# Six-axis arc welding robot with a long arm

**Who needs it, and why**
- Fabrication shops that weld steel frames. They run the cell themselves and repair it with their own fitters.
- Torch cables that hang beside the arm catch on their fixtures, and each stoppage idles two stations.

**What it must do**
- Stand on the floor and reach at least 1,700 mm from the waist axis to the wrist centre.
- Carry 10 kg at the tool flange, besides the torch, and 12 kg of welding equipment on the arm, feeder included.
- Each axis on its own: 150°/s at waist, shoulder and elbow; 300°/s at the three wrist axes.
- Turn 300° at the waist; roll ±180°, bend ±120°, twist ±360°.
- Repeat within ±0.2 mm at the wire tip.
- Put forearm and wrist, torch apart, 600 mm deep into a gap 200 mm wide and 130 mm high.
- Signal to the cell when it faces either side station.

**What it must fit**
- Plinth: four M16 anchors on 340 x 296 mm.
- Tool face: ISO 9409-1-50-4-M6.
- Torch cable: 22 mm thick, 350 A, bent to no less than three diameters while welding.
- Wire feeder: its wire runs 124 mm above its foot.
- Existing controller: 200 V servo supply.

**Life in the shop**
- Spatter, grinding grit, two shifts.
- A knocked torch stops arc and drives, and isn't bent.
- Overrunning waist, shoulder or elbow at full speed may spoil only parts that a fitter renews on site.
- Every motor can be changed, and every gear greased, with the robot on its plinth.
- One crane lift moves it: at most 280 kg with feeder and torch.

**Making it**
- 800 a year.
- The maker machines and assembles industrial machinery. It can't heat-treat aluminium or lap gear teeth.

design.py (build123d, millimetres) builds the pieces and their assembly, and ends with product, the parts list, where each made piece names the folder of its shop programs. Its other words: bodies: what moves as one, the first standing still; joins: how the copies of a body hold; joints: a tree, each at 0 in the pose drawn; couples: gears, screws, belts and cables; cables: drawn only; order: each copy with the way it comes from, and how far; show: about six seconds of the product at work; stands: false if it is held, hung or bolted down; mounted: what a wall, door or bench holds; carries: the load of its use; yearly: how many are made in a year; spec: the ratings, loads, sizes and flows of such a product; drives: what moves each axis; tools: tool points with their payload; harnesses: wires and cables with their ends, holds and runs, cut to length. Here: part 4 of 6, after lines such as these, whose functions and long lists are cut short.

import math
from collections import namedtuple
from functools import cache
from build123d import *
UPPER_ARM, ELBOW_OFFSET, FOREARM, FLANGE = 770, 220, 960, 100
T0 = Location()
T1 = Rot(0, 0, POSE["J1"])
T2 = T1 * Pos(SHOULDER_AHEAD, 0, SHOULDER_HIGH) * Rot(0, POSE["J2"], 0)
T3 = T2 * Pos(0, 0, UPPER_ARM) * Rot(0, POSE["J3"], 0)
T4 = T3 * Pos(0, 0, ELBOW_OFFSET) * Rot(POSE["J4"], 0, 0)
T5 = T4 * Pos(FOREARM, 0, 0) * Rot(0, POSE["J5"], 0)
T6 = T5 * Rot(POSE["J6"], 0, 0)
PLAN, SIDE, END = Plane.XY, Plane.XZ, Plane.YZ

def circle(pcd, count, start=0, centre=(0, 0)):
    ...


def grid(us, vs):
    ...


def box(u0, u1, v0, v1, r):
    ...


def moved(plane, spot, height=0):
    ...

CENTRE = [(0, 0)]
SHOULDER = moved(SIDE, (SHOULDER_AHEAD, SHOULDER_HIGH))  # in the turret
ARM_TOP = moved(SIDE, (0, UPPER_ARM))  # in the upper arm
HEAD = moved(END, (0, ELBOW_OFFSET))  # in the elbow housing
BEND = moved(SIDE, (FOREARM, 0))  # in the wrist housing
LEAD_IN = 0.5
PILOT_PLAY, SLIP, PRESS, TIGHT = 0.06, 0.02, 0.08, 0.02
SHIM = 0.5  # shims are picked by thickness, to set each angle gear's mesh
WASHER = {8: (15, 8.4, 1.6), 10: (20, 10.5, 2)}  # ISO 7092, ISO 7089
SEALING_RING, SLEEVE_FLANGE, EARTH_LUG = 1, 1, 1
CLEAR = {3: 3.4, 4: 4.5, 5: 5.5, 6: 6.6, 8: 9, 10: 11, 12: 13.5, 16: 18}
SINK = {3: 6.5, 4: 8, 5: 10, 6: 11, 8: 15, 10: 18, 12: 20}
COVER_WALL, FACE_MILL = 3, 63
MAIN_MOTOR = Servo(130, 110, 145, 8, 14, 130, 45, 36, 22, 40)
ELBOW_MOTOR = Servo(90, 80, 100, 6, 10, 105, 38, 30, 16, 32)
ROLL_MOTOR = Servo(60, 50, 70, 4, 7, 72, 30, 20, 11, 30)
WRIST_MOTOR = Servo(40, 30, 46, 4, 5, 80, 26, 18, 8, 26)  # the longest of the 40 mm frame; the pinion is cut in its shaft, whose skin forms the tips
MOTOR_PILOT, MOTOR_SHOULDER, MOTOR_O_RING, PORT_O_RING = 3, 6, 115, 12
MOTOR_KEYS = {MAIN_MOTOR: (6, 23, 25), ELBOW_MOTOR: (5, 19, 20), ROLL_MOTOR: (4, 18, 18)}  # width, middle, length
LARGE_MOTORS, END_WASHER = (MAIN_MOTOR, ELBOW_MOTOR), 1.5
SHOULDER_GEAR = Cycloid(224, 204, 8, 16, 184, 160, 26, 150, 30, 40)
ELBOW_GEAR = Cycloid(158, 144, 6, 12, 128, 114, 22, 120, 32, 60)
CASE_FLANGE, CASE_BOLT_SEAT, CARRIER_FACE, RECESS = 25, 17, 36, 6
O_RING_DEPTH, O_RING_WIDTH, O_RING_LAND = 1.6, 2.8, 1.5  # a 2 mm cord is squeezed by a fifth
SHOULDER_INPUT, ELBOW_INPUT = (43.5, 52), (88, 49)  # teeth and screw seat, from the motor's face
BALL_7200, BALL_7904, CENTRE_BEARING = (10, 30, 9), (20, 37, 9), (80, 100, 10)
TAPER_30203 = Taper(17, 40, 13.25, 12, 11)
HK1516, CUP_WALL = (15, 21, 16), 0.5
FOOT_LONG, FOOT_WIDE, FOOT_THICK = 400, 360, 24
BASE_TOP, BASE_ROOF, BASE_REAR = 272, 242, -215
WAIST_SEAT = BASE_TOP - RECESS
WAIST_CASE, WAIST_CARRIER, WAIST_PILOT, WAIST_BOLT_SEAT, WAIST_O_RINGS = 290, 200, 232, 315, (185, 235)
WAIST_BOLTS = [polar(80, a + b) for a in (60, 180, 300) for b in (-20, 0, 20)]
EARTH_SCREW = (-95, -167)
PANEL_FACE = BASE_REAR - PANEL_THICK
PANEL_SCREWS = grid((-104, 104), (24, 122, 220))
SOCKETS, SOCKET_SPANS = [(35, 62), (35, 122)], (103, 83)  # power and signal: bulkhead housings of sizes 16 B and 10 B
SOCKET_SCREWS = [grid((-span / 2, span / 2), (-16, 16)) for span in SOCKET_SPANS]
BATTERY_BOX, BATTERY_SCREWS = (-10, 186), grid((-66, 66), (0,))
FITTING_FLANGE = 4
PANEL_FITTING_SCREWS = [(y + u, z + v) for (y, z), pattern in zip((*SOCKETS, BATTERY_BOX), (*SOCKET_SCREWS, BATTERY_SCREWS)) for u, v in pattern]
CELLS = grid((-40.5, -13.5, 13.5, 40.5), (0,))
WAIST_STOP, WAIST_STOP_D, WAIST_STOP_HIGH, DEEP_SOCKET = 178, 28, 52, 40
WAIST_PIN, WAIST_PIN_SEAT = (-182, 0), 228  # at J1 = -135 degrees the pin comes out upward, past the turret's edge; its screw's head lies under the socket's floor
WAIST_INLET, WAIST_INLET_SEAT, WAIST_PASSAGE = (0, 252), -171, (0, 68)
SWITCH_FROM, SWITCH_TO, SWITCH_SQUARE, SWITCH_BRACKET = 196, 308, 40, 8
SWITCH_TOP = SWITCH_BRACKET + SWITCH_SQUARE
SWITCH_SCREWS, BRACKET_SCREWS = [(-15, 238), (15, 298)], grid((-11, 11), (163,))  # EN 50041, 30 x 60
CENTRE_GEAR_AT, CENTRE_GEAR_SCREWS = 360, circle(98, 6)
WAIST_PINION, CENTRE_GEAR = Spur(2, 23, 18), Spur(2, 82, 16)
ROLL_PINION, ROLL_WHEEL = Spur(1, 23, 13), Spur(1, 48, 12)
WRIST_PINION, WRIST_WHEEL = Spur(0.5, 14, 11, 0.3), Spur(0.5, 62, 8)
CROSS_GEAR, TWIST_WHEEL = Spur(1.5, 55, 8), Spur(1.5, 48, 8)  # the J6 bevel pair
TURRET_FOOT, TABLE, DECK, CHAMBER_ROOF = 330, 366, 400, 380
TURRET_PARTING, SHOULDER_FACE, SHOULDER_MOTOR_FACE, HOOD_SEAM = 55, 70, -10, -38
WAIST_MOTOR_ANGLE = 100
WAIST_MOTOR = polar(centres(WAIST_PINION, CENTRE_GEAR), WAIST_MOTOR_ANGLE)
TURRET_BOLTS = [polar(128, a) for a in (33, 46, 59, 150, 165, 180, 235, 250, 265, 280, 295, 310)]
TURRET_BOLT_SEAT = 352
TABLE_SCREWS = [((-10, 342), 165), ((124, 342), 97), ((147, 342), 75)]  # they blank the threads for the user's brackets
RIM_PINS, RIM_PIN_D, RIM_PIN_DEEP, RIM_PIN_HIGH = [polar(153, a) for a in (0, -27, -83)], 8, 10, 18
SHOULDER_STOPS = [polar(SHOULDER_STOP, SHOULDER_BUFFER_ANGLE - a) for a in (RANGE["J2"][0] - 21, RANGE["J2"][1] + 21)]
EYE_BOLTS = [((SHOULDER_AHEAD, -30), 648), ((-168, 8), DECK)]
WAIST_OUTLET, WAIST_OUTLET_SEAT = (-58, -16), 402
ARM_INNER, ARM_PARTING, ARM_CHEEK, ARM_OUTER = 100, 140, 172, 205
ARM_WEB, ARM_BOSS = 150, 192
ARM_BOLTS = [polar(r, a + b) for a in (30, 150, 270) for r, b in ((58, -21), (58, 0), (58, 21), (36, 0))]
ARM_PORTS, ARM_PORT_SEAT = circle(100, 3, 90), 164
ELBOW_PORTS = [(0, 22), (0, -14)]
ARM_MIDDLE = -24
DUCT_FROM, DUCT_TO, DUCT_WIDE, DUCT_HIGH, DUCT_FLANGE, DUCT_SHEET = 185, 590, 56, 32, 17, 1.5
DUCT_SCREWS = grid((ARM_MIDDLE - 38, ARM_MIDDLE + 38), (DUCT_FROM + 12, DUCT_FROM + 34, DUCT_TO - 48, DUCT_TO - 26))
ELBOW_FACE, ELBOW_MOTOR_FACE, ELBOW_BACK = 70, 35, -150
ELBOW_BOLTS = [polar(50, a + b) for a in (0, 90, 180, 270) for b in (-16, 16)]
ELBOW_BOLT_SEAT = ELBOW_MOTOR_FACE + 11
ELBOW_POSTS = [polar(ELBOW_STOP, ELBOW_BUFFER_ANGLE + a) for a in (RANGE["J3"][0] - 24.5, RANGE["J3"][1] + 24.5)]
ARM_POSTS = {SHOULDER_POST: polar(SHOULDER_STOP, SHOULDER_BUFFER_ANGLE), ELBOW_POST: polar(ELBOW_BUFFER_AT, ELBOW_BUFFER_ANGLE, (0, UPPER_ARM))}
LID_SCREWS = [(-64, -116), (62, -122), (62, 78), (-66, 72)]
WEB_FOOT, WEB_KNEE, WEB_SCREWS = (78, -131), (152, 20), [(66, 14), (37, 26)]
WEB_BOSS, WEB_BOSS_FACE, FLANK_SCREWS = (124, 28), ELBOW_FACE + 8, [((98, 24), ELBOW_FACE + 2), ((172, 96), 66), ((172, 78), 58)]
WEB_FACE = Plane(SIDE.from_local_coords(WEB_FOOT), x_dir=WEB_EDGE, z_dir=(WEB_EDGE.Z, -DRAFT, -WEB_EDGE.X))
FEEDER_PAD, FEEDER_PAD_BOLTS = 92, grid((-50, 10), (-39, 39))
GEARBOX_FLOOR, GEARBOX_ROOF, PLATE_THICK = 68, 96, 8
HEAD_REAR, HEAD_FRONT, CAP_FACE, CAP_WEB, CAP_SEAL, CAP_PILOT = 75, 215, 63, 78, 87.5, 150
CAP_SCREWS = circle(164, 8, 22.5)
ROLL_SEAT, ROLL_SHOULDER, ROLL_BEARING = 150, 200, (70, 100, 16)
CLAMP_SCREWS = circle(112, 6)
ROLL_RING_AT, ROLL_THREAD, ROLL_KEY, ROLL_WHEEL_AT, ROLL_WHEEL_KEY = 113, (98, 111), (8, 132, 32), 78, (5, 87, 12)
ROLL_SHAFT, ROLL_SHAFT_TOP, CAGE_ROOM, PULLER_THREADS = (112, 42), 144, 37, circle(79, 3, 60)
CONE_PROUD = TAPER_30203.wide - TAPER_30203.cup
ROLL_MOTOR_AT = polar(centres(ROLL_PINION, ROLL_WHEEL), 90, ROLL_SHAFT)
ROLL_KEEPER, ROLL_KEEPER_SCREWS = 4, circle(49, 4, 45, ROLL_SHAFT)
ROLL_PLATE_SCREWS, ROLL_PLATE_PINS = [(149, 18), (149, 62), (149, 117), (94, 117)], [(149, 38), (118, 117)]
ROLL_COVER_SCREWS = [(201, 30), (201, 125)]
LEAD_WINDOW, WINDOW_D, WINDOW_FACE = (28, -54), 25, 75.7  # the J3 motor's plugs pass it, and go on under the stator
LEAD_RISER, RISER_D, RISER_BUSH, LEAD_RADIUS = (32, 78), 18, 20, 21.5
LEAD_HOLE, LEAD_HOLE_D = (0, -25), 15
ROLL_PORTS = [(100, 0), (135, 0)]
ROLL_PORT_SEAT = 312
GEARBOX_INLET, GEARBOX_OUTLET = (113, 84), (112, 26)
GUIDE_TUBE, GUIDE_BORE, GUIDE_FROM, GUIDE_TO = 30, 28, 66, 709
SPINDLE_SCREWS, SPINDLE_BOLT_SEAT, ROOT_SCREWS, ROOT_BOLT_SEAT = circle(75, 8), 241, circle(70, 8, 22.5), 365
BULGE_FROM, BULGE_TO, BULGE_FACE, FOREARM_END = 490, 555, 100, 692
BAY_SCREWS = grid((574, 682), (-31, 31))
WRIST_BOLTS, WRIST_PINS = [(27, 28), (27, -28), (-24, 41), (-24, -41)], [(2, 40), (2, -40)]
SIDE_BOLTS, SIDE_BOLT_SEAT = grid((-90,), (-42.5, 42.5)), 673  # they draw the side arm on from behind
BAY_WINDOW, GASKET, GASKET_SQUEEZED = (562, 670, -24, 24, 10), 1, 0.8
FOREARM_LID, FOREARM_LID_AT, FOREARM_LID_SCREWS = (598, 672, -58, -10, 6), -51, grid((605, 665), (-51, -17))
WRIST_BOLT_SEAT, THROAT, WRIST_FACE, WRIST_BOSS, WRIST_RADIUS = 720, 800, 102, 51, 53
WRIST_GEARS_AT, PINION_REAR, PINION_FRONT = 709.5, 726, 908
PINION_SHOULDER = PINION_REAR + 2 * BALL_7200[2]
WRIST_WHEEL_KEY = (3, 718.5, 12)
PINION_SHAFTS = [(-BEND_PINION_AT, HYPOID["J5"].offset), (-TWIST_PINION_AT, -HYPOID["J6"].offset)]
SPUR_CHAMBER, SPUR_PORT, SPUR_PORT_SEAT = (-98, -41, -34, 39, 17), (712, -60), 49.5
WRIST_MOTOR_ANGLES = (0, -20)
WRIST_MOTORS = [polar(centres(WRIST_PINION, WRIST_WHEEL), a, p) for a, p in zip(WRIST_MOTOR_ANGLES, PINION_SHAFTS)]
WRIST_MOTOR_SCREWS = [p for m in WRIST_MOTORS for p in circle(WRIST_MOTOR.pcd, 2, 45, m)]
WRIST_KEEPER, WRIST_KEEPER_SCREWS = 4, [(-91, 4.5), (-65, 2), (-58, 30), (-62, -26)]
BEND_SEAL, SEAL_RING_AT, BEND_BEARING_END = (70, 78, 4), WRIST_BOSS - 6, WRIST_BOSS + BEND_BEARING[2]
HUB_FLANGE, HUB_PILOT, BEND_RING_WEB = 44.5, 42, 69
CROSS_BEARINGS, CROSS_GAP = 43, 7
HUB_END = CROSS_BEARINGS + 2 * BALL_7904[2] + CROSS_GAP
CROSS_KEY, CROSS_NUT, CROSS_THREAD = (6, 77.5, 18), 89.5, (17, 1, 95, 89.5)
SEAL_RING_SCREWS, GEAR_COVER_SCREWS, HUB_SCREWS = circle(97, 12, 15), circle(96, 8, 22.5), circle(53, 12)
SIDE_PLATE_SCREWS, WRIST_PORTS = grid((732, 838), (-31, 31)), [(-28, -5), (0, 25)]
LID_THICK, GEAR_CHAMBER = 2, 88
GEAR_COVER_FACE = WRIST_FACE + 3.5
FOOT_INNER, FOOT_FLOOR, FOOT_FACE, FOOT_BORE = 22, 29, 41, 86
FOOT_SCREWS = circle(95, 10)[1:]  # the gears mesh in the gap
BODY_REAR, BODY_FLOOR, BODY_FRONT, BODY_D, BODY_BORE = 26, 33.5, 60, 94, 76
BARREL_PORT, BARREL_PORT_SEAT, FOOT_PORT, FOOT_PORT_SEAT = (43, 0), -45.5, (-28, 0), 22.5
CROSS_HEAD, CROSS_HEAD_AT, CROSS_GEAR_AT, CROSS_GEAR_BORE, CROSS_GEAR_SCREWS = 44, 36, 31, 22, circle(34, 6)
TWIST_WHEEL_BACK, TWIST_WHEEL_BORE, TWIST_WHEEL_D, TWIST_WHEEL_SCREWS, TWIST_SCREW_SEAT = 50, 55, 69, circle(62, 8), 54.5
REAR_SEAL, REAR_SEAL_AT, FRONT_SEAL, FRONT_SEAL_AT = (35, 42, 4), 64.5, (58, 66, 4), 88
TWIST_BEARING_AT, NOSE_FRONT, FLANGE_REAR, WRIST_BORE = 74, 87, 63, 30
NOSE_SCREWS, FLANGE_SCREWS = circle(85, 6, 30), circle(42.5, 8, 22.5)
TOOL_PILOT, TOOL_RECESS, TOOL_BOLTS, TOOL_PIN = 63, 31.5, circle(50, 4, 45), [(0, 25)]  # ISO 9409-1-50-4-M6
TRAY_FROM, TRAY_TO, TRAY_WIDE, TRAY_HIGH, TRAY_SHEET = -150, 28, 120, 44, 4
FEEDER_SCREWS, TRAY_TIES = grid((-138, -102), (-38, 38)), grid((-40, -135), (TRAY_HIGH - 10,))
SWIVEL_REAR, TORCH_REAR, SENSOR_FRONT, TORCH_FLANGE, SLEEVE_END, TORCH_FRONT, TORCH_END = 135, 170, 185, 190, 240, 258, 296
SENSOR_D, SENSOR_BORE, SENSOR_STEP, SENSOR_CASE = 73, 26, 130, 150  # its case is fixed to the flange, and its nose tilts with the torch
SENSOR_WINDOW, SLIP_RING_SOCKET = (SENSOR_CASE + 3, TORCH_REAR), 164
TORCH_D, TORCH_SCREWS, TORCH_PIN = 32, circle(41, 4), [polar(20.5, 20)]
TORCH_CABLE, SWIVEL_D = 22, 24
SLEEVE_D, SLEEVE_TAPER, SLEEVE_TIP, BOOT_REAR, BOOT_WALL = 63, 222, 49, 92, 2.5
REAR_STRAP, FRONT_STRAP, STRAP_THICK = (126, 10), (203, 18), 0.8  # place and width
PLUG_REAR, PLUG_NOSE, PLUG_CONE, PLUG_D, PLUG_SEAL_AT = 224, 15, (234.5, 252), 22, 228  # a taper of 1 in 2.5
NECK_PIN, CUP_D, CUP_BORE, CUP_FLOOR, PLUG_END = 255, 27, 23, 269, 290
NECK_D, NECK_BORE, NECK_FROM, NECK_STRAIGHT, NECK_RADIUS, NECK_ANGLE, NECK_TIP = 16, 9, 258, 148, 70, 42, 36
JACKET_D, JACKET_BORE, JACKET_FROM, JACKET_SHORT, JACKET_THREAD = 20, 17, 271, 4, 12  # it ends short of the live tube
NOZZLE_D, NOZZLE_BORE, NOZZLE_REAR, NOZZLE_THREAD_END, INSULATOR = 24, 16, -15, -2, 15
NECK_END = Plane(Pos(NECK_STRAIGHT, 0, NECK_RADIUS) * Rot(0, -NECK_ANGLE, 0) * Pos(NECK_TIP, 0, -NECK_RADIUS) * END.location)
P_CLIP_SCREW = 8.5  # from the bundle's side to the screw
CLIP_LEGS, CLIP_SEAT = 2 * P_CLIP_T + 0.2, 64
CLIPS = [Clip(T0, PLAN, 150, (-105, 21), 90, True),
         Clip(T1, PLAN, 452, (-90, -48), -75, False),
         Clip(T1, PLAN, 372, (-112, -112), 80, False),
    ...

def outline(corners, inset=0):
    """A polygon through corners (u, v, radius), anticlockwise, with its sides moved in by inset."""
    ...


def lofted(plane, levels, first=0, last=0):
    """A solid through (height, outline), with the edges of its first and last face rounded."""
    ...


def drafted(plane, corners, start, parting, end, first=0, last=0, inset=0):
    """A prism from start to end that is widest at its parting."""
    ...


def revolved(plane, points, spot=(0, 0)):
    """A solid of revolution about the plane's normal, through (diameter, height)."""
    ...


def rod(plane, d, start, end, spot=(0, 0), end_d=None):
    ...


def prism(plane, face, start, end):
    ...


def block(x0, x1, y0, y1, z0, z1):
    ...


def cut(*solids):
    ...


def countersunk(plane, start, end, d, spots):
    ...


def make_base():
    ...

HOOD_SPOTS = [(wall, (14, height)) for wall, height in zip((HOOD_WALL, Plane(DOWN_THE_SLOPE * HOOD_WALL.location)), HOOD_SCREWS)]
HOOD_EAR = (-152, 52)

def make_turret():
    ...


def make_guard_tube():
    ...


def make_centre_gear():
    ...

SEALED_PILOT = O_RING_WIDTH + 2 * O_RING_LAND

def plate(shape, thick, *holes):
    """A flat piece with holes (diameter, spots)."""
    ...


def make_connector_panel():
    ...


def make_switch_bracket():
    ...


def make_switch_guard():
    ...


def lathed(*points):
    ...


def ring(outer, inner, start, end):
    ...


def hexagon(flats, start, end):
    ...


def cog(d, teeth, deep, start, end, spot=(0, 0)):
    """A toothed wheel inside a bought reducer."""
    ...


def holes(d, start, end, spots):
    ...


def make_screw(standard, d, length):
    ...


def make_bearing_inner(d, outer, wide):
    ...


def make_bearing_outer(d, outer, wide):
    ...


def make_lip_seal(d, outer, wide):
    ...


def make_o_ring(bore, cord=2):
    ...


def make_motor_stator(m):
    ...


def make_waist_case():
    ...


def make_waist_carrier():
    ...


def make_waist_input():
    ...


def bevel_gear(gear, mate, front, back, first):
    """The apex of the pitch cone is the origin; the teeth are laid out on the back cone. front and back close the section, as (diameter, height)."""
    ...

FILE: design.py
def make_cross_gear():
    back, web = FOOT_FACE - 1.7, CROSS_HEAD_AT - SHIM
    with BuildPart() as gear:
        bevel_gear(CROSS_GEAR, TWIST_WHEEL, [(CROSS_GEAR_BORE, CROSS_GEAR_AT), (56, CROSS_GEAR_AT), (62, CROSS_GEAR_AT + 4)],
                   [(76, back), (CROSS_HEAD + 2, back), (CROSS_HEAD + 2, web), (CROSS_GEAR_BORE, web)], 0.5)
        holes(CLEAR[4], CROSS_GEAR_AT, web, CROSS_GEAR_SCREWS)
        countersunk(PLAN, CROSS_GEAR_AT, web, 9, CROSS_GEAR_SCREWS)
    return gear.part


def make_twist_wheel():
    with BuildPart() as gear:
        bevel_gear(TWIST_WHEEL, CROSS_GEAR, [(TWIST_WHEEL_BORE, BODY_FLOOR + 4)], [(TWIST_WHEEL_D - 0.5, TWIST_WHEEL_BACK), (TWIST_WHEEL_BORE, TWIST_WHEEL_BACK)], 0)
        holes(3, TWIST_WHEEL_BACK - 7, TWIST_WHEEL_BACK, TWIST_WHEEL_SCREWS)
    return gear.part


def make_zone_switch():
    """It tells the cell which station the robot faces: the turret's stop passes in front of it."""
    with BuildPart() as switch:
        add(prism(PLAN, outline(box(-SWITCH_SQUARE / 2, SWITCH_SQUARE / 2, SWITCH_FROM, SWITCH_TO, 3)), SWITCH_BRACKET, SWITCH_TOP))
        holes(CLEAR[5], 0, SWITCH_TOP, SWITCH_SCREWS)
    return switch.part


# ---- On the connector panel; z points out of it
def make_bulkhead_housing(k):
    half = SOCKET_SPANS[k] / 2
    with BuildPart() as housing:
        add(plate(outline(box(-half - 5, half + 5, -21.5, 21.5, 4)), FITTING_FLANGE, (CLEAR[4], SOCKET_SCREWS[k])))
        add(prism(PLAN, outline(box(5 - half, half - 5, -21, 21, 4)), FITTING_FLANGE, 28))
        cut(block(9.5 - half, half - 9.5, -17, 17, 0, 28))
    return housing.part

def make_crimp_insert(k):
    half = SOCKET_SPANS[k] / 2
    with BuildPart() as insert:
        add(block(9.5 - half, half - 9.5, -17, 17, -8, 27))
    return insert.part


def make_cable_hood(k):
    half = SOCKET_SPANS[k] / 2
    with BuildPart() as hood:
        add(lofted(PLAN, [(z, outline(box(-u, u, -21.5, 21.5, 5))) for z, u in ((28, half - 5), (66, half - 5), (84, half - 15.5))]))
        add(hexagon(32, 84, 92))
        add(revolved(PLAN, [(0, 92), (29, 92), (29, 106), (22, 112), (0, 112)]))
    return hood.part


def make_battery_box():
    with BuildPart() as holder:
        add(plate(outline(box(-72, 72, -10, 10, 4)), FITTING_FLANGE, (CLEAR[4], BATTERY_SCREWS)))
        add(prism(PLAN, outline(box(-58, 58, -29, 29, 4)), 0, 29))
        cut(*[block(x - 13, x + 13, -25, 25, 3, 29) for x, _ in CELLS])
        cut(*[block(-9, 9, y - 0.7, y + 0.7, 15.5, 19.05) for y in (-29, 29)])
    return holder.part


def make_battery_lid():
    """Two hooks snap into the box's sides"""
    hook = prism(END, Face(Wire.make_polygon([(27, 29), (29, 29), (29, 19), (28.4, 19), (29.2, 16), (30.4, 16), (30.4, 31), (27, 31)])), -8, 8)
    with BuildPart() as lid:
        add(drafted(PLAN, box(-58, 58, -29, 29, 4), 29, 29, 34, last=2))
        add([hook, Rot(0, 0, 180) * hook])
    return lid.part


def make_cell():
    return lathed((0, -25), (26, -25), (26, 23.5), (7, 23.5), (7, 25), (0, 25))


# ---- Wire feeder, in the elbow's frame
FEEDER_FOOT = FEEDER_PAD + TRAY_SHEET
FEED_ROLL = 36
FEED_ROLLS = grid((-78, -30), (ELBOW_OFFSET - FEED_ROLL / 2, ELBOW_OFFSET + FEED_ROLL / 2))
FEEDER_REAR, WIRE_INLET, WIRE_OUTLET = -134, -184, 34
POWER_PIN, POWER_SCREW, CABLE_FROM, SENSOR_PLUG = 16, (25, ELBOW_OFFSET), 46, (-90, -50, 205)
FEED_PLATE_SCREWS = grid((-70, -38), (166,))
TENSION_KNOBS = [((-122, 14), 304), ((0, 18), 292)]


def make_feeder_body():
    with BuildPart() as body:
        add(prism(SIDE, outline([(FEEDER_REAR, 152, 6), (0, 152, 10), (12, 200, 10), (12, 262, 12), (FEEDER_REAR, 262, 10)]), -30, -8))
        add(prism(SIDE, outline(box(FEEDER_REAR, -104, 200, 244, 6)), -8, 18))  # inlet guide
        add(prism(SIDE, outline(box(FEEDER_REAR, -104, 152, 190, 4)), -8, 31))  # terminals
        add(prism(SIDE, outline(box(-4, 16, 202, 244, 6)), -8, 22))  # power block
        add(prism(SIDE, outline(box(-100, -6, 156, 176, 8)), -8, 12))
        add(revolved(HEAD, [(0, WIRE_INLET), (14, WIRE_INLET), (14, -166), (20, -164), (20, -146), (15, -146), (15, FEEDER_REAR), (0, FEEDER_REAR)]))
        add([rod(HEAD, 28, 12, WIRE_OUTLET), rod(SIDE, 14, 0, 18, POWER_SCREW)])
        add([revolved(SIDE, [(0, -8), (10, -8), (10, 12), (16, 12), (14, 18), (0, 18)], spot) for spot in FEED_ROLLS])
        add(prism(SIDE, outline([(FEEDER_REAR, 250, 3), (-100, 250, 4), (-92, 228, 6), (-16, 228, 6), (-10, 270, 8), (FEEDER_REAR, 270, 3)]), 12, 19))  # pressure arm
        add(prism(PLAN, outline(box(FEEDER_REAR, -14, -12, 24, 3)), 262, 269))
        for spot, top in TENSION_KNOBS:
            add([rod(PLAN, 14, 262, top - 20, spot), cog(26, 10, 2, top - 20, top, spot)])
        cut(*[rod(SIDE, CLEAR[5], -30, 12, spot) for spot in FEED_PLATE_SCREWS])
        cut(rod(HEAD, POWER_PIN, WIRE_OUTLET - 29, WIRE_OUTLET), rod(SIDE, 6, 0, 18, POWER_SCREW))
    return body.part


def make_feeder_drive():
    """The motor with its gearbox, on the insulating foot."""
    with BuildPart() as motor:
        add(Pos(0, 0, FEEDER_FOOT) * plate(outline(box(-147, -70, -47, 47, 6)), 10, (CLEAR[6], FEEDER_SCREWS)))
        add(prism(SIDE, outline([(-142, FEEDER_FOOT + 5, 2), (-24, FEEDER_FOOT + 5, 2), (-6, 152, 2), (-124, 152, 2)]), -30, 24))
        add(prism(SIDE, outline(box(-86, -22, 130, 200, 6)), -40, -30))
        add(revolved(SIDE, [(0, -30), (84, -30), (84, -58), (62, -62), (62, -140), (52, -146), (0, -146)], (-54, 200)))
        cut(*[rod(SIDE, 5, -40, -30, spot) for spot in FEED_PLATE_SCREWS])
    return motor.part


def make_feed_rolls():
    """Two grooved pairs, geared together."""
    d = FEED_ROLL - 0.2
    with BuildPart() as rolls:
        add([revolved(SIDE, [(10.1, -7.9), (46, -7.9), (46, -5), (d, -5), (d, -0.8), (d - 2, 0), (d, 0.8), (d, 8), (22, 8), (20, 11.9), (10.1, 11.9)], spot) for spot in FEED_ROLLS])
    return rolls.part


def make_shock_sensor():
    """It is centred on the flange's pilot. A knock tilts its nose against springs, and opens its contact."""
    skirt = FLANGE - 5
    with BuildPart() as sensor:
        add(revolved(PLAN, [(WRIST_BORE, FLANGE), (TOOL_PILOT + PILOT_PLAY, FLANGE), (TOOL_PILOT + PILOT_PLAY, skirt + LEAD_IN), (TOOL_PILOT + 1, skirt), (SENSOR_D, skirt), (SENSOR_D, SENSOR_CASE - 2), (59, SENSOR_CASE + 2),
                            (59, SENSOR_FRONT), (SENSOR_BORE, SENSOR_FRONT), (SENSOR_BORE, SENSOR_STEP), (WRIST_BORE, SENSOR_STEP)]))
        holes(CLEAR[6], FLANGE, FLANGE + 8, TOOL_BOLTS)
        holes(SINK[6], FLANGE + 8, SENSOR_FRONT, TOOL_BOLTS)
        holes(6 + SLIP, FLANGE, FLANGE + 7, TOOL_PIN)
        holes(4, SENSOR_FRONT - 10, SENSOR_FRONT, TORCH_SCREWS)
        holes(3 + SLIP, SENSOR_FRONT - 6, SENSOR_FRONT, TORCH_PIN)
        cut(block(0, SENSOR_D / 2, -8, 8, *SENSOR_WINDOW))
    return sensor.part


def make_strap(under, width):
    return ring(under + 2 * (BOOT_WALL + STRAP_THICK) - 0.6, under + 2 * BOOT_WALL - 0.6, 0, width)


def make_power_pin():
    """The torch cable's rear end, no thicker than the cable: with its screw slack, the cable is drawn out forwards on the torch body."""
    return lathed((5, WIRE_OUTLET - 28), (POWER_PIN - 1, WIRE_OUTLET - 28), (POWER_PIN - SLIP, WIRE_OUTLET - 27), (POWER_PIN - SLIP, WIRE_OUTLET), (TORCH_CABLE, WIRE_OUTLET), (TORCH_CABLE, CABLE_FROM), (5, CABLE_FROM))


def make_cable_swivel():
    """J4 and J6 turn in it, so that the torch cable is not wound up. Its two slip rings join the cable's pilot cores to a socket in its flank."""
    return lathed((7, SWIVEL_REAR), (SWIVEL_D, SWIVEL_REAR), (SWIVEL_D, TORCH_REAR), (16, TORCH_REAR), (16, TORCH_REAR + 16), (7, TORCH_REAR + 16))


def make_nozzle_insulator():
    """A plain ceramic bush, clamped between the neck's end and the nozzle's shoulder, that keeps spatter from bridging them."""
    return ring(JACKET_D - 1.3, 13.2, 0, INSULATOR)


def make_contact_tip():
    return lathed((1.3, 26), (6, 26), (6, 34), (8, 34), (8, 64), (4, 72), (1.3, 72))


# ======== Where each copy sits, and the body that carries it
def at(frame, plane, height=0, spot=(0, 0), way=1, turn=0):
    """A place on a link's datum plane; with way = -1 the piece's z points against the plane's normal."""
    return frame * moved(plane, spot, height).location * Rot(0, 0, turn) * Rot(0 if way > 0 else 180, 0, 0)


def on(body, *places):
    return [(body, place) for place in places]


def on_panel(spot):
    return at(T0, END, PANEL_FACE, spot, -1)


def clip_place(clip):
    return at(clip.frame, clip.plane, clip.height, clip.spot, -1 if clip.flip else 1, clip.turn)


def gap_toward(angle, gear):
    """The turn that brings a tooth gap to this angle."""
    return angle + 180 / gear.teeth


MOTORS = {"J1": at(T1, PLAN, DECK, WAIST_MOTOR, -1, 180),
          "J2": at(T1, SHOULDER, SHOULDER_MOTOR_FACE, turn=180),
          "J3": at(T3, SIDE, ELBOW_MOTOR_FACE, turn=-90),
          "J4": at(T3, PLAN, GEARBOX_FLOOR - PLATE_THICK, ROLL_MOTOR_AT),
          "J5": at(T4, END, FOREARM_END, WRIST_MOTORS[0]),
          "J6": at(T4, END, FOREARM_END, WRIST_MOTORS[1])}
# Each motor pinion points a tooth at its wheel.
ROTORS = {j: MOTORS[j] * Rot(0, 0, turn) for j, turn in zip(MOTORS, (-WAIST_MOTOR_ANGLE, 0, 0, -90, *[180 + a for a in WRIST_MOTOR_ANGLES]))}
CENTRE_HUB = at(T1, PLAN, turn=gap_toward(WAIST_MOTOR_ANGLE, CENTRE_GEAR))
PINIONS = {"J4": at(T3, PLAN, 0, ROLL_SHAFT, turn=gap_toward(90, ROLL_WHEEL)),
           **{j: at(T4, END, 0, spot, turn=gap_toward(a, WRIST_WHEEL)) for j, spot, a in zip(("J5", "J6"), PINION_SHAFTS, WRIST_MOTOR_ANGLES)}}
SHOULDER_CASE, SHOULDER_CARRIER = at(T1, SHOULDER, SHOULDER_FACE), at(T2, SIDE, SHOULDER_FACE)
ELBOW_CASE, ELBOW_CARRIER = at(T2, ARM_TOP, ARM_INNER, way=-1), at(T3, SIDE, ARM_INNER, way=-1)
CROSS = at(T5, SIDE)
ROLL_PINION_BEARINGS = [at(PINIONS["J4"], PLAN, GEARBOX_ROOF + TAPER_30203.cup, way=-1), at(PINIONS["J4"], PLAN, ROLL_SHAFT_TOP - TAPER_30203.cup)]  # back to back
SPINDLE_BEARINGS = [at(T4, END, x) for x in (ROLL_SEAT, ROLL_SHOULDER - ROLL_BEARING[2])]
SHAFT_BEARINGS = [CROSS * Pos(0, 0, z) for z in (CROSS_BEARINGS, HUB_END - BALL_7904[2])]
BUFFERS = on("upper arm", *[at(T2, SIDE, ARM_INNER, spot, -1) for spot in ARM_POSTS.values()])
STOPS = on("turret", at(T1, PLAN, TURRET_FOOT, (WAIST_STOP, 0), -1), *[at(T1, SHOULDER, SHOULDER_FACE, spot) for spot in SHOULDER_STOPS])
# Each gear chamber has a nipple, and on its far side a plug that lets the old grease out.
PORTS = [on("base", at(T0, SIDE, WAIST_INLET_SEAT, WAIST_INLET, -1)) + on("turret", at(T1, PLAN, WAIST_OUTLET_SEAT, WAIST_OUTLET)),
         on("upper arm", *[at(T2, SIDE, ARM_PORT_SEAT, spot) for spot in ARM_PORTS]),
         on("upper arm", *[at(T2, ARM_TOP, ARM_CHEEK, spot) for spot in ELBOW_PORTS]),
         on("elbow", *[at(T3, PLAN, ROLL_PORT_SEAT, spot) for spot in ROLL_PORTS]),
         on("elbow", at(T3, SIDE, ELBOW_BACK, GEARBOX_INLET, -1), at(T3, PLAN, GEARBOX_FLOOR - PLATE_THICK, GEARBOX_OUTLET, -1)),
         on("forearm", *[at(T4, PLAN, side * SPUR_PORT_SEAT, SPUR_PORT, side) for side in (-1, 1)]),
         on("forearm", *[at(T4, BEND, GEAR_COVER_FACE, spot) for spot in WRIST_PORTS]),
         on("wrist", at(T5, SIDE, BARREL_PORT_SEAT, BARREL_PORT, -1), at(T5, SIDE, FOOT_PORT_SEAT, FOOT_PORT, -1))]
PLUGGED = [port for ports in PORTS for port in ports[1:]]
SWITCH_SIDES = [at(T0, PLAN, BASE_TOP, turn=turn) for turn in (0, 180)]
CLIP_BODIES = ("base", "turret", "turret", "upper arm", "upper arm", "elbow", "turret")
CLIP_LOOPS = [(body, clip_place(clip) * Pos(-clip.d / 2 - P_CLIP_SCREW, 0, 0)) for body, clip in zip(CLIP_BODIES, CLIPS)]
NECK = T6 * Pos(NECK_FROM, 0, 0)
TIP = at(NECK, NECK_END)
FRAMES = {"base": T0, "turret": T1, "upper arm": T2, "elbow": T3, "forearm": T4, "wrist": T5, "flange": T6, "centre gear": CENTRE_HUB, "cross shaft": CROSS, **{f"{j} rotor": ROTORS[j] for j in ROTORS}}


def on_wrist_pinions(*heights, body=None):
    return [(body or f"{j} pinion", PINIONS[j] * Pos(0, 0, x)) for j in ("J5", "J6") for x in heights]


def heads(body, plane, height, spots, way=1):
    return on(body, *[at(FRAMES[body], plane, height, spot, way) for spot in spots])


def flange_bolts(body, motor, *joints):
    return on(body, *[at(MOTORS[j], PLAN, -motor.flange, spot, -1) for j in joints for spot in circle(motor.pcd, 4, 45)])


# Cap screws are class 12.9. Every screw but the earth's and the torch cable's is set with thread locker, which also seals it.
Screws = namedtuple("Screws", "standard d length places")
CAP, BUTTON, COUNTERSUNK = "ISO4762", "ISO7380", "ISO10642"
SCREWS = {
    "Panel screw": Screws(CAP, 5, 12, heads("base", END, PANEL_FACE, PANEL_SCREWS, -1)),
    "Fitting screw": Screws(CAP, 4, 8, heads("base", END, PANEL_FACE - FITTING_FLANGE, PANEL_FITTING_SCREWS, -1)),
    "Earth screw": Screws(CAP, 6, 12, heads("base", PLAN, FOOT_THICK + EARTH_LUG, [EARTH_SCREW])),
    "Bracket screw": Screws(CAP, 6, 20, on("base", *[at(side, PLAN, SWITCH_BRACKET, spot) for side in SWITCH_SIDES for spot in BRACKET_SCREWS])),
    "Switch screw": Screws(CAP, 5, 50, on("base", *[at(side, PLAN, SWITCH_TOP + LID_THICK, spot) for side in SWITCH_SIDES for spot in SWITCH_SCREWS])),
    "Waist bolt": Screws(CAP, 12, 65, heads("base", PLAN, WAIST_BOLT_SEAT, WAIST_BOLTS)),
    "Waist stop screw": Screws(CAP, 8, 20, heads("base", PLAN, WAIST_PIN_SEAT, [WAIST_PIN], -1)),
    "Centre gear screw": Screws(CAP, 5, 18, heads("centre gear", PLAN, CENTRE_GEAR_AT + CENTRE_GEAR.width - 6, CENTRE_GEAR_SCREWS)),
    "Turret bolt": Screws(CAP, 10, 40, heads("turret", PLAN, TURRET_BOLT_SEAT, TURRET_BOLTS)),
    "Main motor bolt": Screws(CAP, 8, 25, flange_bolts("turret", MAIN_MOTOR, "J1", "J2")),
    "Waist pinion screw": Screws(CAP, 6, 16, heads("J1 rotor", PLAN, MAIN_MOTOR.reach + 4, CENTRE)),
    "Shoulder gear screw": Screws(CAP, 6, 25, heads("J2 rotor", PLAN, SHOULDER_INPUT[1], CENTRE)),
    "Shoulder case bolt": Screws(CAP, 8, 30, heads("turret", SHOULDER, SHOULDER_FACE + CASE_BOLT_SEAT, circle(SHOULDER_GEAR.pcd, SHOULDER_GEAR.bolts))),
    "Hood screw": Screws(BUTTON, 6, 12, on("turret", *[at(T1, wall, SLEEVE_FLANGE, spot) for wall, spot in HOOD_SPOTS]) + heads("turret", PLAN, DECK + COVER_WALL + SLEEVE_FLANGE, [HOOD_EAR])),
    "Arm bolt": Screws(CAP, 10, 60, heads("upper arm", SIDE, ARM_WEB + WASHER[10][2], ARM_BOLTS)),
    "Post screw": Screws(CAP, 8, 25, [place for post, spot in ARM_POSTS.items() for place in heads("upper arm", SIDE, post.screw_seat, [spot])]),
    "Harness cover screw": Screws(CAP, 5, 12, heads("upper arm", SIDE, ARM_OUTER + DUCT_SHEET, DUCT_SCREWS)),
    "Elbow case bolt": Screws(CAP, 6, 30, heads("upper arm", ARM_TOP, ARM_INNER - CASE_BOLT_SEAT, circle(ELBOW_GEAR.pcd, ELBOW_GEAR.bolts), -1)),
    "Elbow bolt": Screws(CAP, 8, 35, heads("elbow", SIDE, ELBOW_BOLT_SEAT - WASHER[8][2], ELBOW_BOLTS, -1)),
    "Elbow motor bolt": Screws(CAP, 6, 20, flange_bolts("elbow", ELBOW_MOTOR, "J3")),
    "Elbow gear screw": Screws(CAP, 5, 30, heads("J3 rotor", PLAN, ELBOW_INPUT[1], CENTRE)),
    "Lid screw": Screws(BUTTON, 5, 12, heads("elbow", SIDE, ELBOW_BACK - LID_THICK, LID_SCREWS, -1)),
    "Roll keeper screw": Screws(COUNTERSUNK, 4, 12, heads("elbow", PLAN, GEARBOX_ROOF - ROLL_KEEPER, ROLL_KEEPER_SCREWS, -1)),
    "Roll pinion screw": Screws(BUTTON, 4, 10, heads("J4 rotor", PLAN, ROLL_MOTOR.reach + 1 + END_WASHER, CENTRE)),
    "Roll motor screw": Screws(CAP, 4, 14, flange_bolts("elbow", ROLL_MOTOR, "J4")),
    "Roll plate screw": Screws(CAP, 5, 16, heads("elbow", PLAN, GEARBOX_FLOOR - PLATE_THICK, ROLL_PLATE_SCREWS, -1)),
    "Roll cover screw": Screws(BUTTON, 6, 12, heads("elbow", PLAN, GEARBOX_FLOOR - COVER_WALL - SLEEVE_FLANGE, ROLL_COVER_SCREWS, -1)),
    "Clamp ring screw": Screws(CAP, 5, 16, heads("elbow", HEAD, ROLL_SEAT - 5, CLAMP_SCREWS, -1)),
    "Head cap screw": Screws(CAP, 4, 16, heads("elbow", HEAD, CAP_FACE + 4.5, CAP_SCREWS, -1)),
    "Spindle bolt": Screws(CAP, 6, 25, heads("forearm", END, SPINDLE_BOLT_SEAT, SPINDLE_SCREWS)),
    "Root bolt": Screws(CAP, 6, 35, heads("forearm", END, ROOT_BOLT_SEAT, ROOT_SCREWS)),
    "Bay cover screw": Screws(CAP, 4, 12, heads("forearm", SIDE, BULGE_FACE + GASKET_SQUEEZED + 4, BAY_SCREWS)),
    "Forearm lid screw": Screws(BUTTON, 4, 8, heads("forearm", PLAN, FOREARM_LID_AT - LID_THICK, FOREARM_LID_SCREWS, -1)),
    "Wrist bolt": Screws(CAP, 6, 40, heads("forearm", END, WRIST_BOLT_SEAT, WRIST_BOLTS)),
    "Side bolt": Screws(CAP, 6, 40, heads("forearm", END, SIDE_BOLT_SEAT, SIDE_BOLTS, -1)),
    "Wrist motor screw": Screws(CAP, WRIST_MOTOR.bolt, 12, heads("forearm", END, FOREARM_END - WRIST_MOTOR.flange, WRIST_MOTOR_SCREWS, -1)),
    "Wrist keeper screw": Screws(COUNTERSUNK, 4, 12, heads("forearm", END, PINION_REAR - WRIST_KEEPER, WRIST_KEEPER_SCREWS, -1)),
    "Side plate screw": Screws(BUTTON, 4, 8, heads("forearm", SIDE, WRIST_FACE + LID_THICK, SIDE_PLATE_SCREWS)),
    "Gear cover screw": Screws(CAP, 3, 10, heads("forearm", BEND, GEAR_COVER_FACE, GEAR_COVER_SCREWS)),
    "Seal ring screw": Screws(COUNTERSUNK, 3, 12, heads("forearm", BEND, SEAL_RING_AT, SEAL_RING_SCREWS, -1)),
    "Hub screw": Screws(COUNTERSUNK, 4, 12, heads("wrist", SIDE, BEND_RING_WEB, HUB_SCREWS)),
    "Foot screw": Screws(COUNTERSUNK, 4, 12, heads("wrist", SIDE, HUB_FLANGE, FOOT_SCREWS)),
    "Cross gear screw": Screws(COUNTERSUNK, 4, 10, heads("cross shaft", PLAN, CROSS_GEAR_AT, CROSS_GEAR_SCREWS, -1)),
    "Twist wheel screw": Screws(CAP, 3, 10, heads("flange", END, TWIST_SCREW_SEAT, TWIST_WHEEL_SCREWS)),
    "Nose screw": Screws(CAP, 4, 35, heads("wrist", END, NOSE_FRONT, NOSE_SCREWS)),
    "Flange screw": Screws(CAP, 3, 12, heads("flange", END, FLANGE - 14, FLANGE_SCREWS)),
    "Clip screw": Screws(CAP, 6, 12, [(body, clip_place(clip) * Pos(0, 0, CLIP_LEGS)) for body, clip in zip(CLIP_BODIES, CLIPS)]),
    "Blanking screw": Screws(CAP, 8, 10, on("turret", *[at(T1, SIDE, face, spot) for spot, face in TABLE_SCREWS]) + heads("elbow", WEB_FACE, 0, WEB_SCREWS)
                             + on("elbow", *[at(T3, SIDE, face, spot) for spot, face in FLANK_SCREWS])),
    "Tray bolt": Screws(CAP, 8, 20, heads("elbow", PLAN, FEEDER_FOOT, FEEDER_PAD_BOLTS)),
    "Feeder bolt": Screws(CAP, 6, 22, heads("elbow", PLAN, FEEDER_FOOT + 10, FEEDER_SCREWS)),
    "Feed plate screw": Screws(CAP, 5, 50, heads("elbow", SIDE, 12, FEED_PLATE_SCREWS)),
    "Tool bolt": Screws(CAP, 6, 14, heads("flange", END, FLANGE + 8, TOOL_BOLTS)),
    "Torch screw": Screws(CAP, 4, 12, heads("flange", END, TORCH_FLANGE, TORCH_SCREWS)),
    "Power pin screw": Screws(CAP, 6, 12, heads("elbow", SIDE, POWER_PIN / 2 + 12 - SLIP / 2, [POWER_SCREW])),
}

PLACES = {
    # Base and J1
    "Base": on("base", T0),
    "Guard tube": on("base", T0),
    "Connector panel": on("base", at(T0, END, PANEL_FACE)),
    "Power housing": on("base", on_panel(SOCKETS[0])),
    "Power insert": on("base", on_panel(SOCKETS[0])),
    "Power hood": on("base", on_panel(SOCKETS[0])),
    "Signal housing": on("base", on_panel(SOCKETS[1])),
    "Signal insert": on("base", on_panel(SOCKETS[1])),
    "Signal hood": on("base", on_panel(SOCKETS[1])),
    "Battery box": on("base", on_panel(BATTERY_BOX)),
    "Battery lid": on("base", on_panel(BATTERY_BOX)),
    "Cell": on("base", *[on_panel(BATTERY_BOX) * Pos(x, y, 16) * Rot(90 + 180 * k, 0, 0) for k, (x, y) in enumerate(CELLS)]),
    "Waist carrier": on("base", T0),
    "Waist case": on("turret", T1),
    "Waist input": on("centre gear", CENTRE_HUB),
    "Centre gear": on("centre gear", CENTRE_HUB),
    "Centre bearing outer": on("turret", at(T1, PLAN, CHAMBER_ROOF)),
    "Centre bearing inner": on("centre gear", at(T1, PLAN, CHAMBER_ROOF)),
    "Waist seal": on("turret", at(T1, PLAN, DECK - 3, way=-1)),
    "Base O-ring": on("base", at(T0, PLAN, WAIST_SEAT + O_RING_DEPTH / 2)),
    "Turret O-ring": on("turret", at(T1, PLAN, TURRET_FOOT - O_RING_DEPTH / 2)),
    "Switch bracket": on("base", *SWITCH_SIDES),
    "Zone switch": on("base", *SWITCH_SIDES),
    "Switch guard": on("base", *[side * Pos(0, 0, SWITCH_TOP) for side in SWITCH_SIDES]),
    # Turret and J2
    "Turret": on("turret", T1),
    "Main motor stator": on("turret", MOTORS["J1"]) + on("turret", MOTORS["J2"]),
    "Main motor rotor": on("J1 rotor", ROTORS["J1"]) + on("J2 rotor", ROTORS["J2"]),
    "Main motor brake": on("turret", MOTORS["J1"]) + on("turret", MOTORS["J2"]),
    "Main motor encoder": on("turret", MOTORS["J1"]) + on("turret", MOTORS["J2"]),
    "Motor O-ring": on("turret", *[MOTORS[j] * Pos(0, 0, -O_RING_DEPTH / 2) for j in ("J1", "J2")]),
    "Main motor key": [(f"{j} rotor", ROTORS[j] * Pos(0, 0, MOTOR_KEYS[MAIN_MOTOR][1])) for j in ("J1", "J2")],
    "Waist pinion": on("J1 rotor", ROTORS["J1"]),
    "Pinion washer": on("J1 rotor", ROTORS["J1"] * Pos(0, 0, MAIN_MOTOR.reach + 1)),
    "Shoulder case": on("turret", SHOULDER_CASE),
    "Shoulder carrier": on("upper arm", SHOULDER_CARRIER),
    "Shoulder input gear": on("J2 rotor", ROTORS["J2"]),
    "Shoulder case O-ring": on("turret", SHOULDER_CASE * Pos(0, 0, O_RING_DEPTH / 2)),
    "Shoulder carrier O-ring": on("upper arm", SHOULDER_CARRIER * Pos(0, 0, CARRIER_FACE - O_RING_DEPTH / 2)),
    "Port O-ring": on("upper arm", *[SHOULDER_CARRIER * Pos(*spot, CARRIER_FACE - O_RING_DEPTH / 2) for spot in ARM_PORTS]),
    "Motor hood": on("turret", T1),
    "Hood sleeve": SCREWS["Hood screw"].places,
    "Eye bolt": on("turret", *[at(T1, PLAN, face, spot) for spot, face in EYE_BOLTS]),
    "Rim pin": heads("turret", PLAN, TURRET_FOOT + RIM_PIN_DEEP, RIM_PINS, -1),
    # Upper arm and J3
    "Upper arm": on("upper arm", T2),
    "Arm washer": heads("upper arm", SIDE, ARM_WEB, ARM_BOLTS),
    "Harness cover": on("upper arm", at(T2, SIDE, ARM_OUTER, (ARM_MIDDLE, 0))),
    "Elbow case": on("upper arm", ELBOW_CASE),
    "Elbow carrier": on("elbow", ELBOW_CARRIER),
    "Elbow input gear": on("J3 rotor", ROTORS["J3"]),
    "Elbow case O-ring": on("upper arm", ELBOW_CASE * Pos(0, 0, O_RING_DEPTH / 2)),
    "Elbow carrier O-ring": on("elbow", ELBOW_CARRIER * Pos(0, 0, CARRIER_FACE - O_RING_DEPTH / 2)),
    "Elbow washer": heads("elbow", SIDE, ELBOW_BOLT_SEAT, ELBOW_BOLTS, -1),
    "Elbow motor O-ring": on("elbow", MOTORS["J3"] * Pos(0, 0, MOTOR_PILOT + O_RING_DEPTH / 2)),
    "Elbow motor stator": on("elbow", MOTORS["J3"]),
    "Elbow motor rotor": on("J3 rotor", ROTORS["J3"]),
    "Elbow motor brake": on("elbow", MOTORS["J3"]),
    "Elbow motor encoder": on("elbow", MOTORS["J3"]),
    "Elbow motor key": on("J3 rotor", ROTORS["J3"] * Pos(0, 0, MOTOR_KEYS[ELBOW_MOTOR][1])),
    # Elbow housing and J4
    "Elbow housing": on("elbow", T3),
    "Elbow lid": on("elbow", at(T3, SIDE, ELBOW_BACK - LID_THICK)),
    "Roll motor cover": on("elbow", T3),
    "Roll cover sleeve": SCREWS["Roll cover screw"].places,
    "Roll motor plate": on("elbow", at(T3, PLAN, GEARBOX_FLOOR - PLATE_THICK)),
    "Roll plate dowel": on("elbow", *[at(T3, PLAN, GEARBOX_FLOOR - 6, spot) for spot in ROLL_PLATE_PINS]),
    "Roll motor stator": on("elbow", MOTORS["J4"]),
    "Roll motor rotor": on("J4 rotor", ROTORS["J4"]),
    "Roll motor brake": on("elbow", MOTORS["J4"]),
    "Roll motor encoder": on("elbow", MOTORS["J4"]),
    "Roll motor pinion": on("J4 rotor", ROTORS["J4"]),
    "Roll motor key": on("J4 rotor", ROTORS["J4"] * Pos(0, 0, MOTOR_KEYS[ROLL_MOTOR][1])),
    "Roll pinion washer": heads("J4 rotor", PLAN, ROLL_MOTOR.reach + 1, CENTRE),
    "Roll wheel": on("J4 pinion", PINIONS["J4"]),
    "Roll hypoid pinion": on("J4 pinion", PINIONS["J4"]),

    "Roll wheel key": on("J4 pinion", PINIONS["J4"] * Pos(0, 0, ROLL_WHEEL_KEY[1])),
    "Roll pinion nut": on("J4 pinion", PINIONS["J4"] * Pos(0, 0, ROLL_WHEEL_AT)),
    "Roll shim": on("J4 pinion", PINIONS["J4"] * Pos(0, 0, ROLL_SHAFT_TOP + CONE_PROUD)),
    "Roll keeper": on("elbow", at(T3, PLAN, GEARBOX_ROOF - ROLL_KEEPER)),
    "Roll pinion bearing outer": on("elbow", *ROLL_PINION_BEARINGS),
    "Roll pinion bearing inner": on("J4 pinion", *ROLL_PINION_BEARINGS),
    "Roll outer spacer": on("elbow", at(PINIONS["J4"], PLAN, GEARBOX_ROOF + TAPER_30203.cup)),
    "Roll inner spacer": on("J4 pinion", at(PINIONS["J4"], PLAN, GEARBOX_ROOF - CONE_PROUD + TAPER_30203.cone)),
    "Roll spindle": on("forearm", at(T4, END)),
    "Spindle bearing outer": on("elbow", *SPINDLE_BEARINGS),
    "Spindle bearing inner": on("forearm", *SPINDLE_BEARINGS),
    "Spindle outer spacer": on("elbow", at(T3, HEAD, ROLL_SEAT + ROLL_BEARING[2])),
    "Spindle inner spacer": on("forearm", at(T4, END, ROLL_SEAT + ROLL_BEARING[2])),
    "Clamp ring": on("elbow", at(T3, HEAD)),
    "Roll ring gear": on("forearm", at(T4, END)),
    "Roll ring shim": on("forearm", at(T4, END, ROLL_SEAT - SHIM)),
    "Spindle key": on("forearm", at(T4, END, ROLL_KEY[1])),
    "Spindle locknut": on("forearm", at(T4, END, ROLL_RING_AT)),
    "Front spindle seal": on("elbow", at(T3, HEAD, HEAD_FRONT - 0.5, way=-1)),
    "Rear spindle seal": on("elbow", at(T3, HEAD, CAP_SEAL)),
    "Head cap": on("elbow", at(T3, HEAD)),
    "Head cap O-ring": on("elbow", at(T3, HEAD, HEAD_REAR + SEALED_PILOT / 2)),
    "Guide tube": on("elbow", at(T3, HEAD, GUIDE_FROM)),
    "Window bush": on("elbow", at(T3, END, WINDOW_FACE, LEAD_WINDOW, way=-1)),
    "Riser bush": on("elbow", at(T3, PLAN, FEEDER_PAD, LEAD_RISER, way=-1)),
    "Guide bush": on("elbow", at(T3, HEAD, GUIDE_TO, way=-1)),
    "Lead bush": on("elbow", at(T3, HEAD, CAP_FACE, LEAD_HOLE)),
    # Forearm and J5
    "Forearm root": on("forearm", T4),
    "Forearm": on("forearm", T4),
    "Bay cover": on("forearm", T4 * Pos(0, -GASKET_SQUEEZED, 0)),
    "Bay gasket": on("forearm", at(T4, SIDE, BULGE_FACE - (GASKET - GASKET_SQUEEZED) / 2)),
    "Forearm lid": on("forearm", at(T4, PLAN, FOREARM_LID_AT - LID_THICK)),
    "Wrist motor plate": on("forearm", at(T4, END, FOREARM_END)),
    "Guide bearing": on("forearm", at(T4, END, FOREARM_END)),
    "Wrist dowel": on("forearm", *[at(T4, END, FOREARM_END - 5, spot) for spot in WRIST_PINS]),
    "Wrist housing": on("forearm", T4),
    "Side plate": on("forearm", at(T4, SIDE, WRIST_FACE)),
    "Gear cover O-ring": on("forearm", at(T4, BEND, WRIST_FACE - SEALED_PILOT / 2)),
    "Gear cover": on("forearm", at(T4, BEND)),
    "Wrist motor stator": on("forearm", MOTORS["J5"]) + on("forearm", MOTORS["J6"]),
    "Wrist motor rotor": on("J5 rotor", ROTORS["J5"]) + on("J6 rotor", ROTORS["J6"]),
    "Wrist motor brake": on("forearm", MOTORS["J5"]) + on("forearm", MOTORS["J6"]),
    "Wrist motor encoder": on("forearm", MOTORS["J5"]) + on("forearm", MOTORS["J6"]),
    "Wrist wheel": on_wrist_pinions(0),
    "Bend hypoid pinion": on("J5 pinion", PINIONS["J5"]),
    "Twist hypoid pinion": on("J6 pinion", PINIONS["J6"]),
    "Wrist wheel key": on_wrist_pinions(WRIST_WHEEL_KEY[1]),
    "Wrist pinion nut": on_wrist_pinions(WRIST_GEARS_AT),
    "Wrist pinion bearing outer": on_wrist_pinions(PINION_REAR, PINION_REAR + BALL_7200[2], body="forearm"),
    "Wrist pinion bearing inner": on_wrist_pinions(PINION_REAR, PINION_REAR + BALL_7200[2]),
    "Pinion needle cup": on_wrist_pinions(PINION_FRONT - HK1516[2], body="forearm"),
    "Pinion needle cage": on_wrist_pinions(PINION_FRONT - HK1516[2]),
    "Wrist shim": on_wrist_pinions(PINION_SHOULDER),
    "Wrist keeper": on("forearm", at(T4, END, PINION_REAR - WRIST_KEEPER)),
    "Bend bearing outer": on("forearm", at(T5, SIDE, WRIST_BOSS)),
    "Bend bearing inner": on("wrist", at(T5, SIDE, WRIST_BOSS)),
    "Seal ring": on("forearm", at(T4, BEND)),
    "Bend seal": on("forearm", at(T4, BEND, SEAL_RING_AT)),
    "Bend hub": on("wrist", at(T5, SIDE)),
    "Bend shim": on("wrist", at(T5, SIDE, BEND_BEARING_END)),
    "Bend ring gear": on("wrist", at(T5, SIDE)),
    # Wrist body and J6
    "Wrist body": on("wrist", T5),
    "Twist ring gear": on("cross shaft", CROSS),
    "Cross shaft": on("cross shaft", CROSS),
    "Cross shaft key": on("cross shaft", CROSS * Pos(0, 0, CROSS_KEY[1])),
    "Cross shaft nut": heads("cross shaft", PLAN, CROSS_NUT, CENTRE, -1),
    "Cross shim": on("cross shaft", CROSS * Pos(0, 0, HUB_END)),
    "Bevel shim": on("cross shaft", CROSS * Pos(0, 0, CROSS_HEAD_AT - SHIM)),
    "Cross spacer": on("cross shaft", SHAFT_BEARINGS[0] * Pos(0, 0, BALL_7904[2])),
    "Shaft bearing outer": on("wrist", *SHAFT_BEARINGS),
    "Shaft bearing inner": on("cross shaft", *SHAFT_BEARINGS),
    "Cross gear": on("cross shaft", CROSS),
    "Twist wheel": on("flange", at(T6, END)),
    "Twist shim": on("flange", at(T6, END, TWIST_WHEEL_BACK)),
    "Twist hub": on("flange", at(T6, END)),
    "Twist bearing outer": on("wrist", at(T5, END, TWIST_BEARING_AT)),
    "Twist bearing inner": on("flange", at(T5, END, TWIST_BEARING_AT)),
    "Wrist nose": on("wrist", at(T5, END)),
    "Nose cap": on("wrist", at(T5, END)),
    "Bell mouth": on("wrist", at(T5, END)),
    "Rear twist seal": on("wrist", at(T5, END, REAR_SEAL_AT)),
    "Front twist seal": on("wrist", at(T5, END, FRONT_SEAL_AT, way=-1)),
    "Tool flange": on("flange", at(T6, END)),
    # Stops, grease points and clips
    "Stop post": STOPS,
    "Elbow stop": heads("elbow", SIDE, ELBOW_FACE, ELBOW_POSTS),
    "Waist stop": on("base", at(T0, PLAN, BASE_TOP, WAIST_PIN)),
    "Shoulder post": BUFFERS[:1],
    "Elbow post": BUFFERS[1:],
    "Shoulder buffer": BUFFERS[:1],
    "Elbow buffer": BUFFERS[1:],
    "Grease nipple": [port for ports in PORTS for port in ports[:1]],
    "Sealing ring": PLUGGED,
    "Grease plug": [(body, place * Pos(0, 0, SEALING_RING)) for body, place in PLUGGED],
    "P-clip band": CLIP_LOOPS[:6],
    "P-clip liner": CLIP_LOOPS[:6],
    "Lead clip band": CLIP_LOOPS[6:],
    "Lead clip liner": CLIP_LOOPS[6:],
    # Feeder and torch
    "Feeder tray": on("elbow", at(T3, PLAN, FEEDER_PAD)),
    "Feeder drive": on("elbow", T3),
    "Feeder body": on("elbow", T3),
    "Feed rolls": on("elbow", T3),
    "Feeder nut": heads("elbow", PLAN, FEEDER_PAD, FEEDER_SCREWS, -1),
    "Power pin": on("elbow", at(T3, HEAD)),
    "Tool dowel": on("flange", at(T6, END, FLANGE - 6, *TOOL_PIN)),
    "Shock sensor": on("flange", at(T6, END)),
    "Cable swivel": on("flange", at(T6, END)),
    "Torch body": on("flange", at(T6, END)),
    "Torch dowel": on("flange", at(T6, END, TORCH_FLANGE - 10, *TORCH_PIN)),
    "Torch sleeve": on("flange", at(T6, END)),
    "Torch boot": on("flange", at(T6, END)),
    "Rear strap": on("flange", at(T6, END, REAR_STRAP[0])),
    "Front strap": on("flange", at(T6, END, FRONT_STRAP[0])),
    "Hand nut": on("flange", at(T6, END)),
    "Neck plug": on("flange", at(T6, END)),
    "Neck pin": on("flange", at(at(T6, END), END, 7.3, (0, NECK_PIN))),
    "Neck O-ring": on("flange", at(T6, END, PLUG_SEAL_AT + O_RING_WIDTH / 2)),
    "Torch neck": on("flange", NECK),
    "Neck sleeve": on("flange", NECK),
    "Jacket bush": on("flange", at(T6, END)),
    "Neck jacket": on("flange", NECK),
    "Diffuser": on("flange", TIP),
    "Nozzle insulator": on("flange", TIP),
    "Contact tip": on("flange", TIP),
    "Nozzle": on("flange", TIP),
    **{name: s.places for name, s in SCREWS.items()},
}


def copies(name, piece):
    return [place * piece for _, place in PLACES[name]]


def screws(name):
    return copies(name, make_screw(*SCREWS[name][:3]))


if __name__ == "__main__":
    assembly = Compound(children=[
        *copies("Base", make_base()),  # Base
        *copies("Guard tube", make_guard_tube()),  # Guard tube
        *copies("Connector panel", make_connector_panel()),  # Connector panel
        *copies("Power housing", make_bulkhead_housing(0)),  # Power housing
        *copies("Power insert", make_crimp_insert(0)),  # Power insert
        *copies("Power hood", make_cable_hood(0)),  # Power hood
        *copies("Signal housing", make_bulkhead_housing(1)),  # Signal housing
        *copies("Signal insert", make_crimp_insert(1)),  # Signal insert
        *copies("Signal hood", make_cable_hood(1)),  # Signal hood
        *copies("Battery box", make_battery_box()),  # Battery box
        *copies("Battery lid", make_battery_lid()),  # Battery lid
        *copies("Cell", make_cell()),  # Cell
        *copies("Waist carrier", make_waist_carrier()),  # Waist carrier
        *copies("Waist case", make_waist_case()),  # Waist case
        *copies("Waist input", make_waist_input()),  # Waist input
        *copies("Centre gear", make_centre_gear()),  # Centre gear
        *copies("Centre bearing outer", make_bearing_outer(*CENTRE_BEARING)),  # Centre bearing outer
        *copies("Centre bearing inner", make_bearing_inner(*CENTRE_BEARING)),  # Centre bearing inner
        *copies("Waist seal", make_lip_seal(70, 90, 7)),  # Waist seal
        *copies("Base O-ring", make_o_ring(WAIST_O_RINGS[0])),  # Base O-ring
        *copies("Turret O-ring", make_o_ring(WAIST_O_RINGS[1])),  # Turret O-ring
        *copies("Switch bracket", make_switch_bracket()),  # Switch bracket
        *copies("Zone switch", make_zone_switch()),  # Zone switch
        *copies("Switch guard", make_switch_guard()),  # Switch guard
        *copies("Turret", make_turret()),  # Turret
        *copies("Main motor stator", make_motor_stator(MAIN_MOTOR)),  # Main motor stator
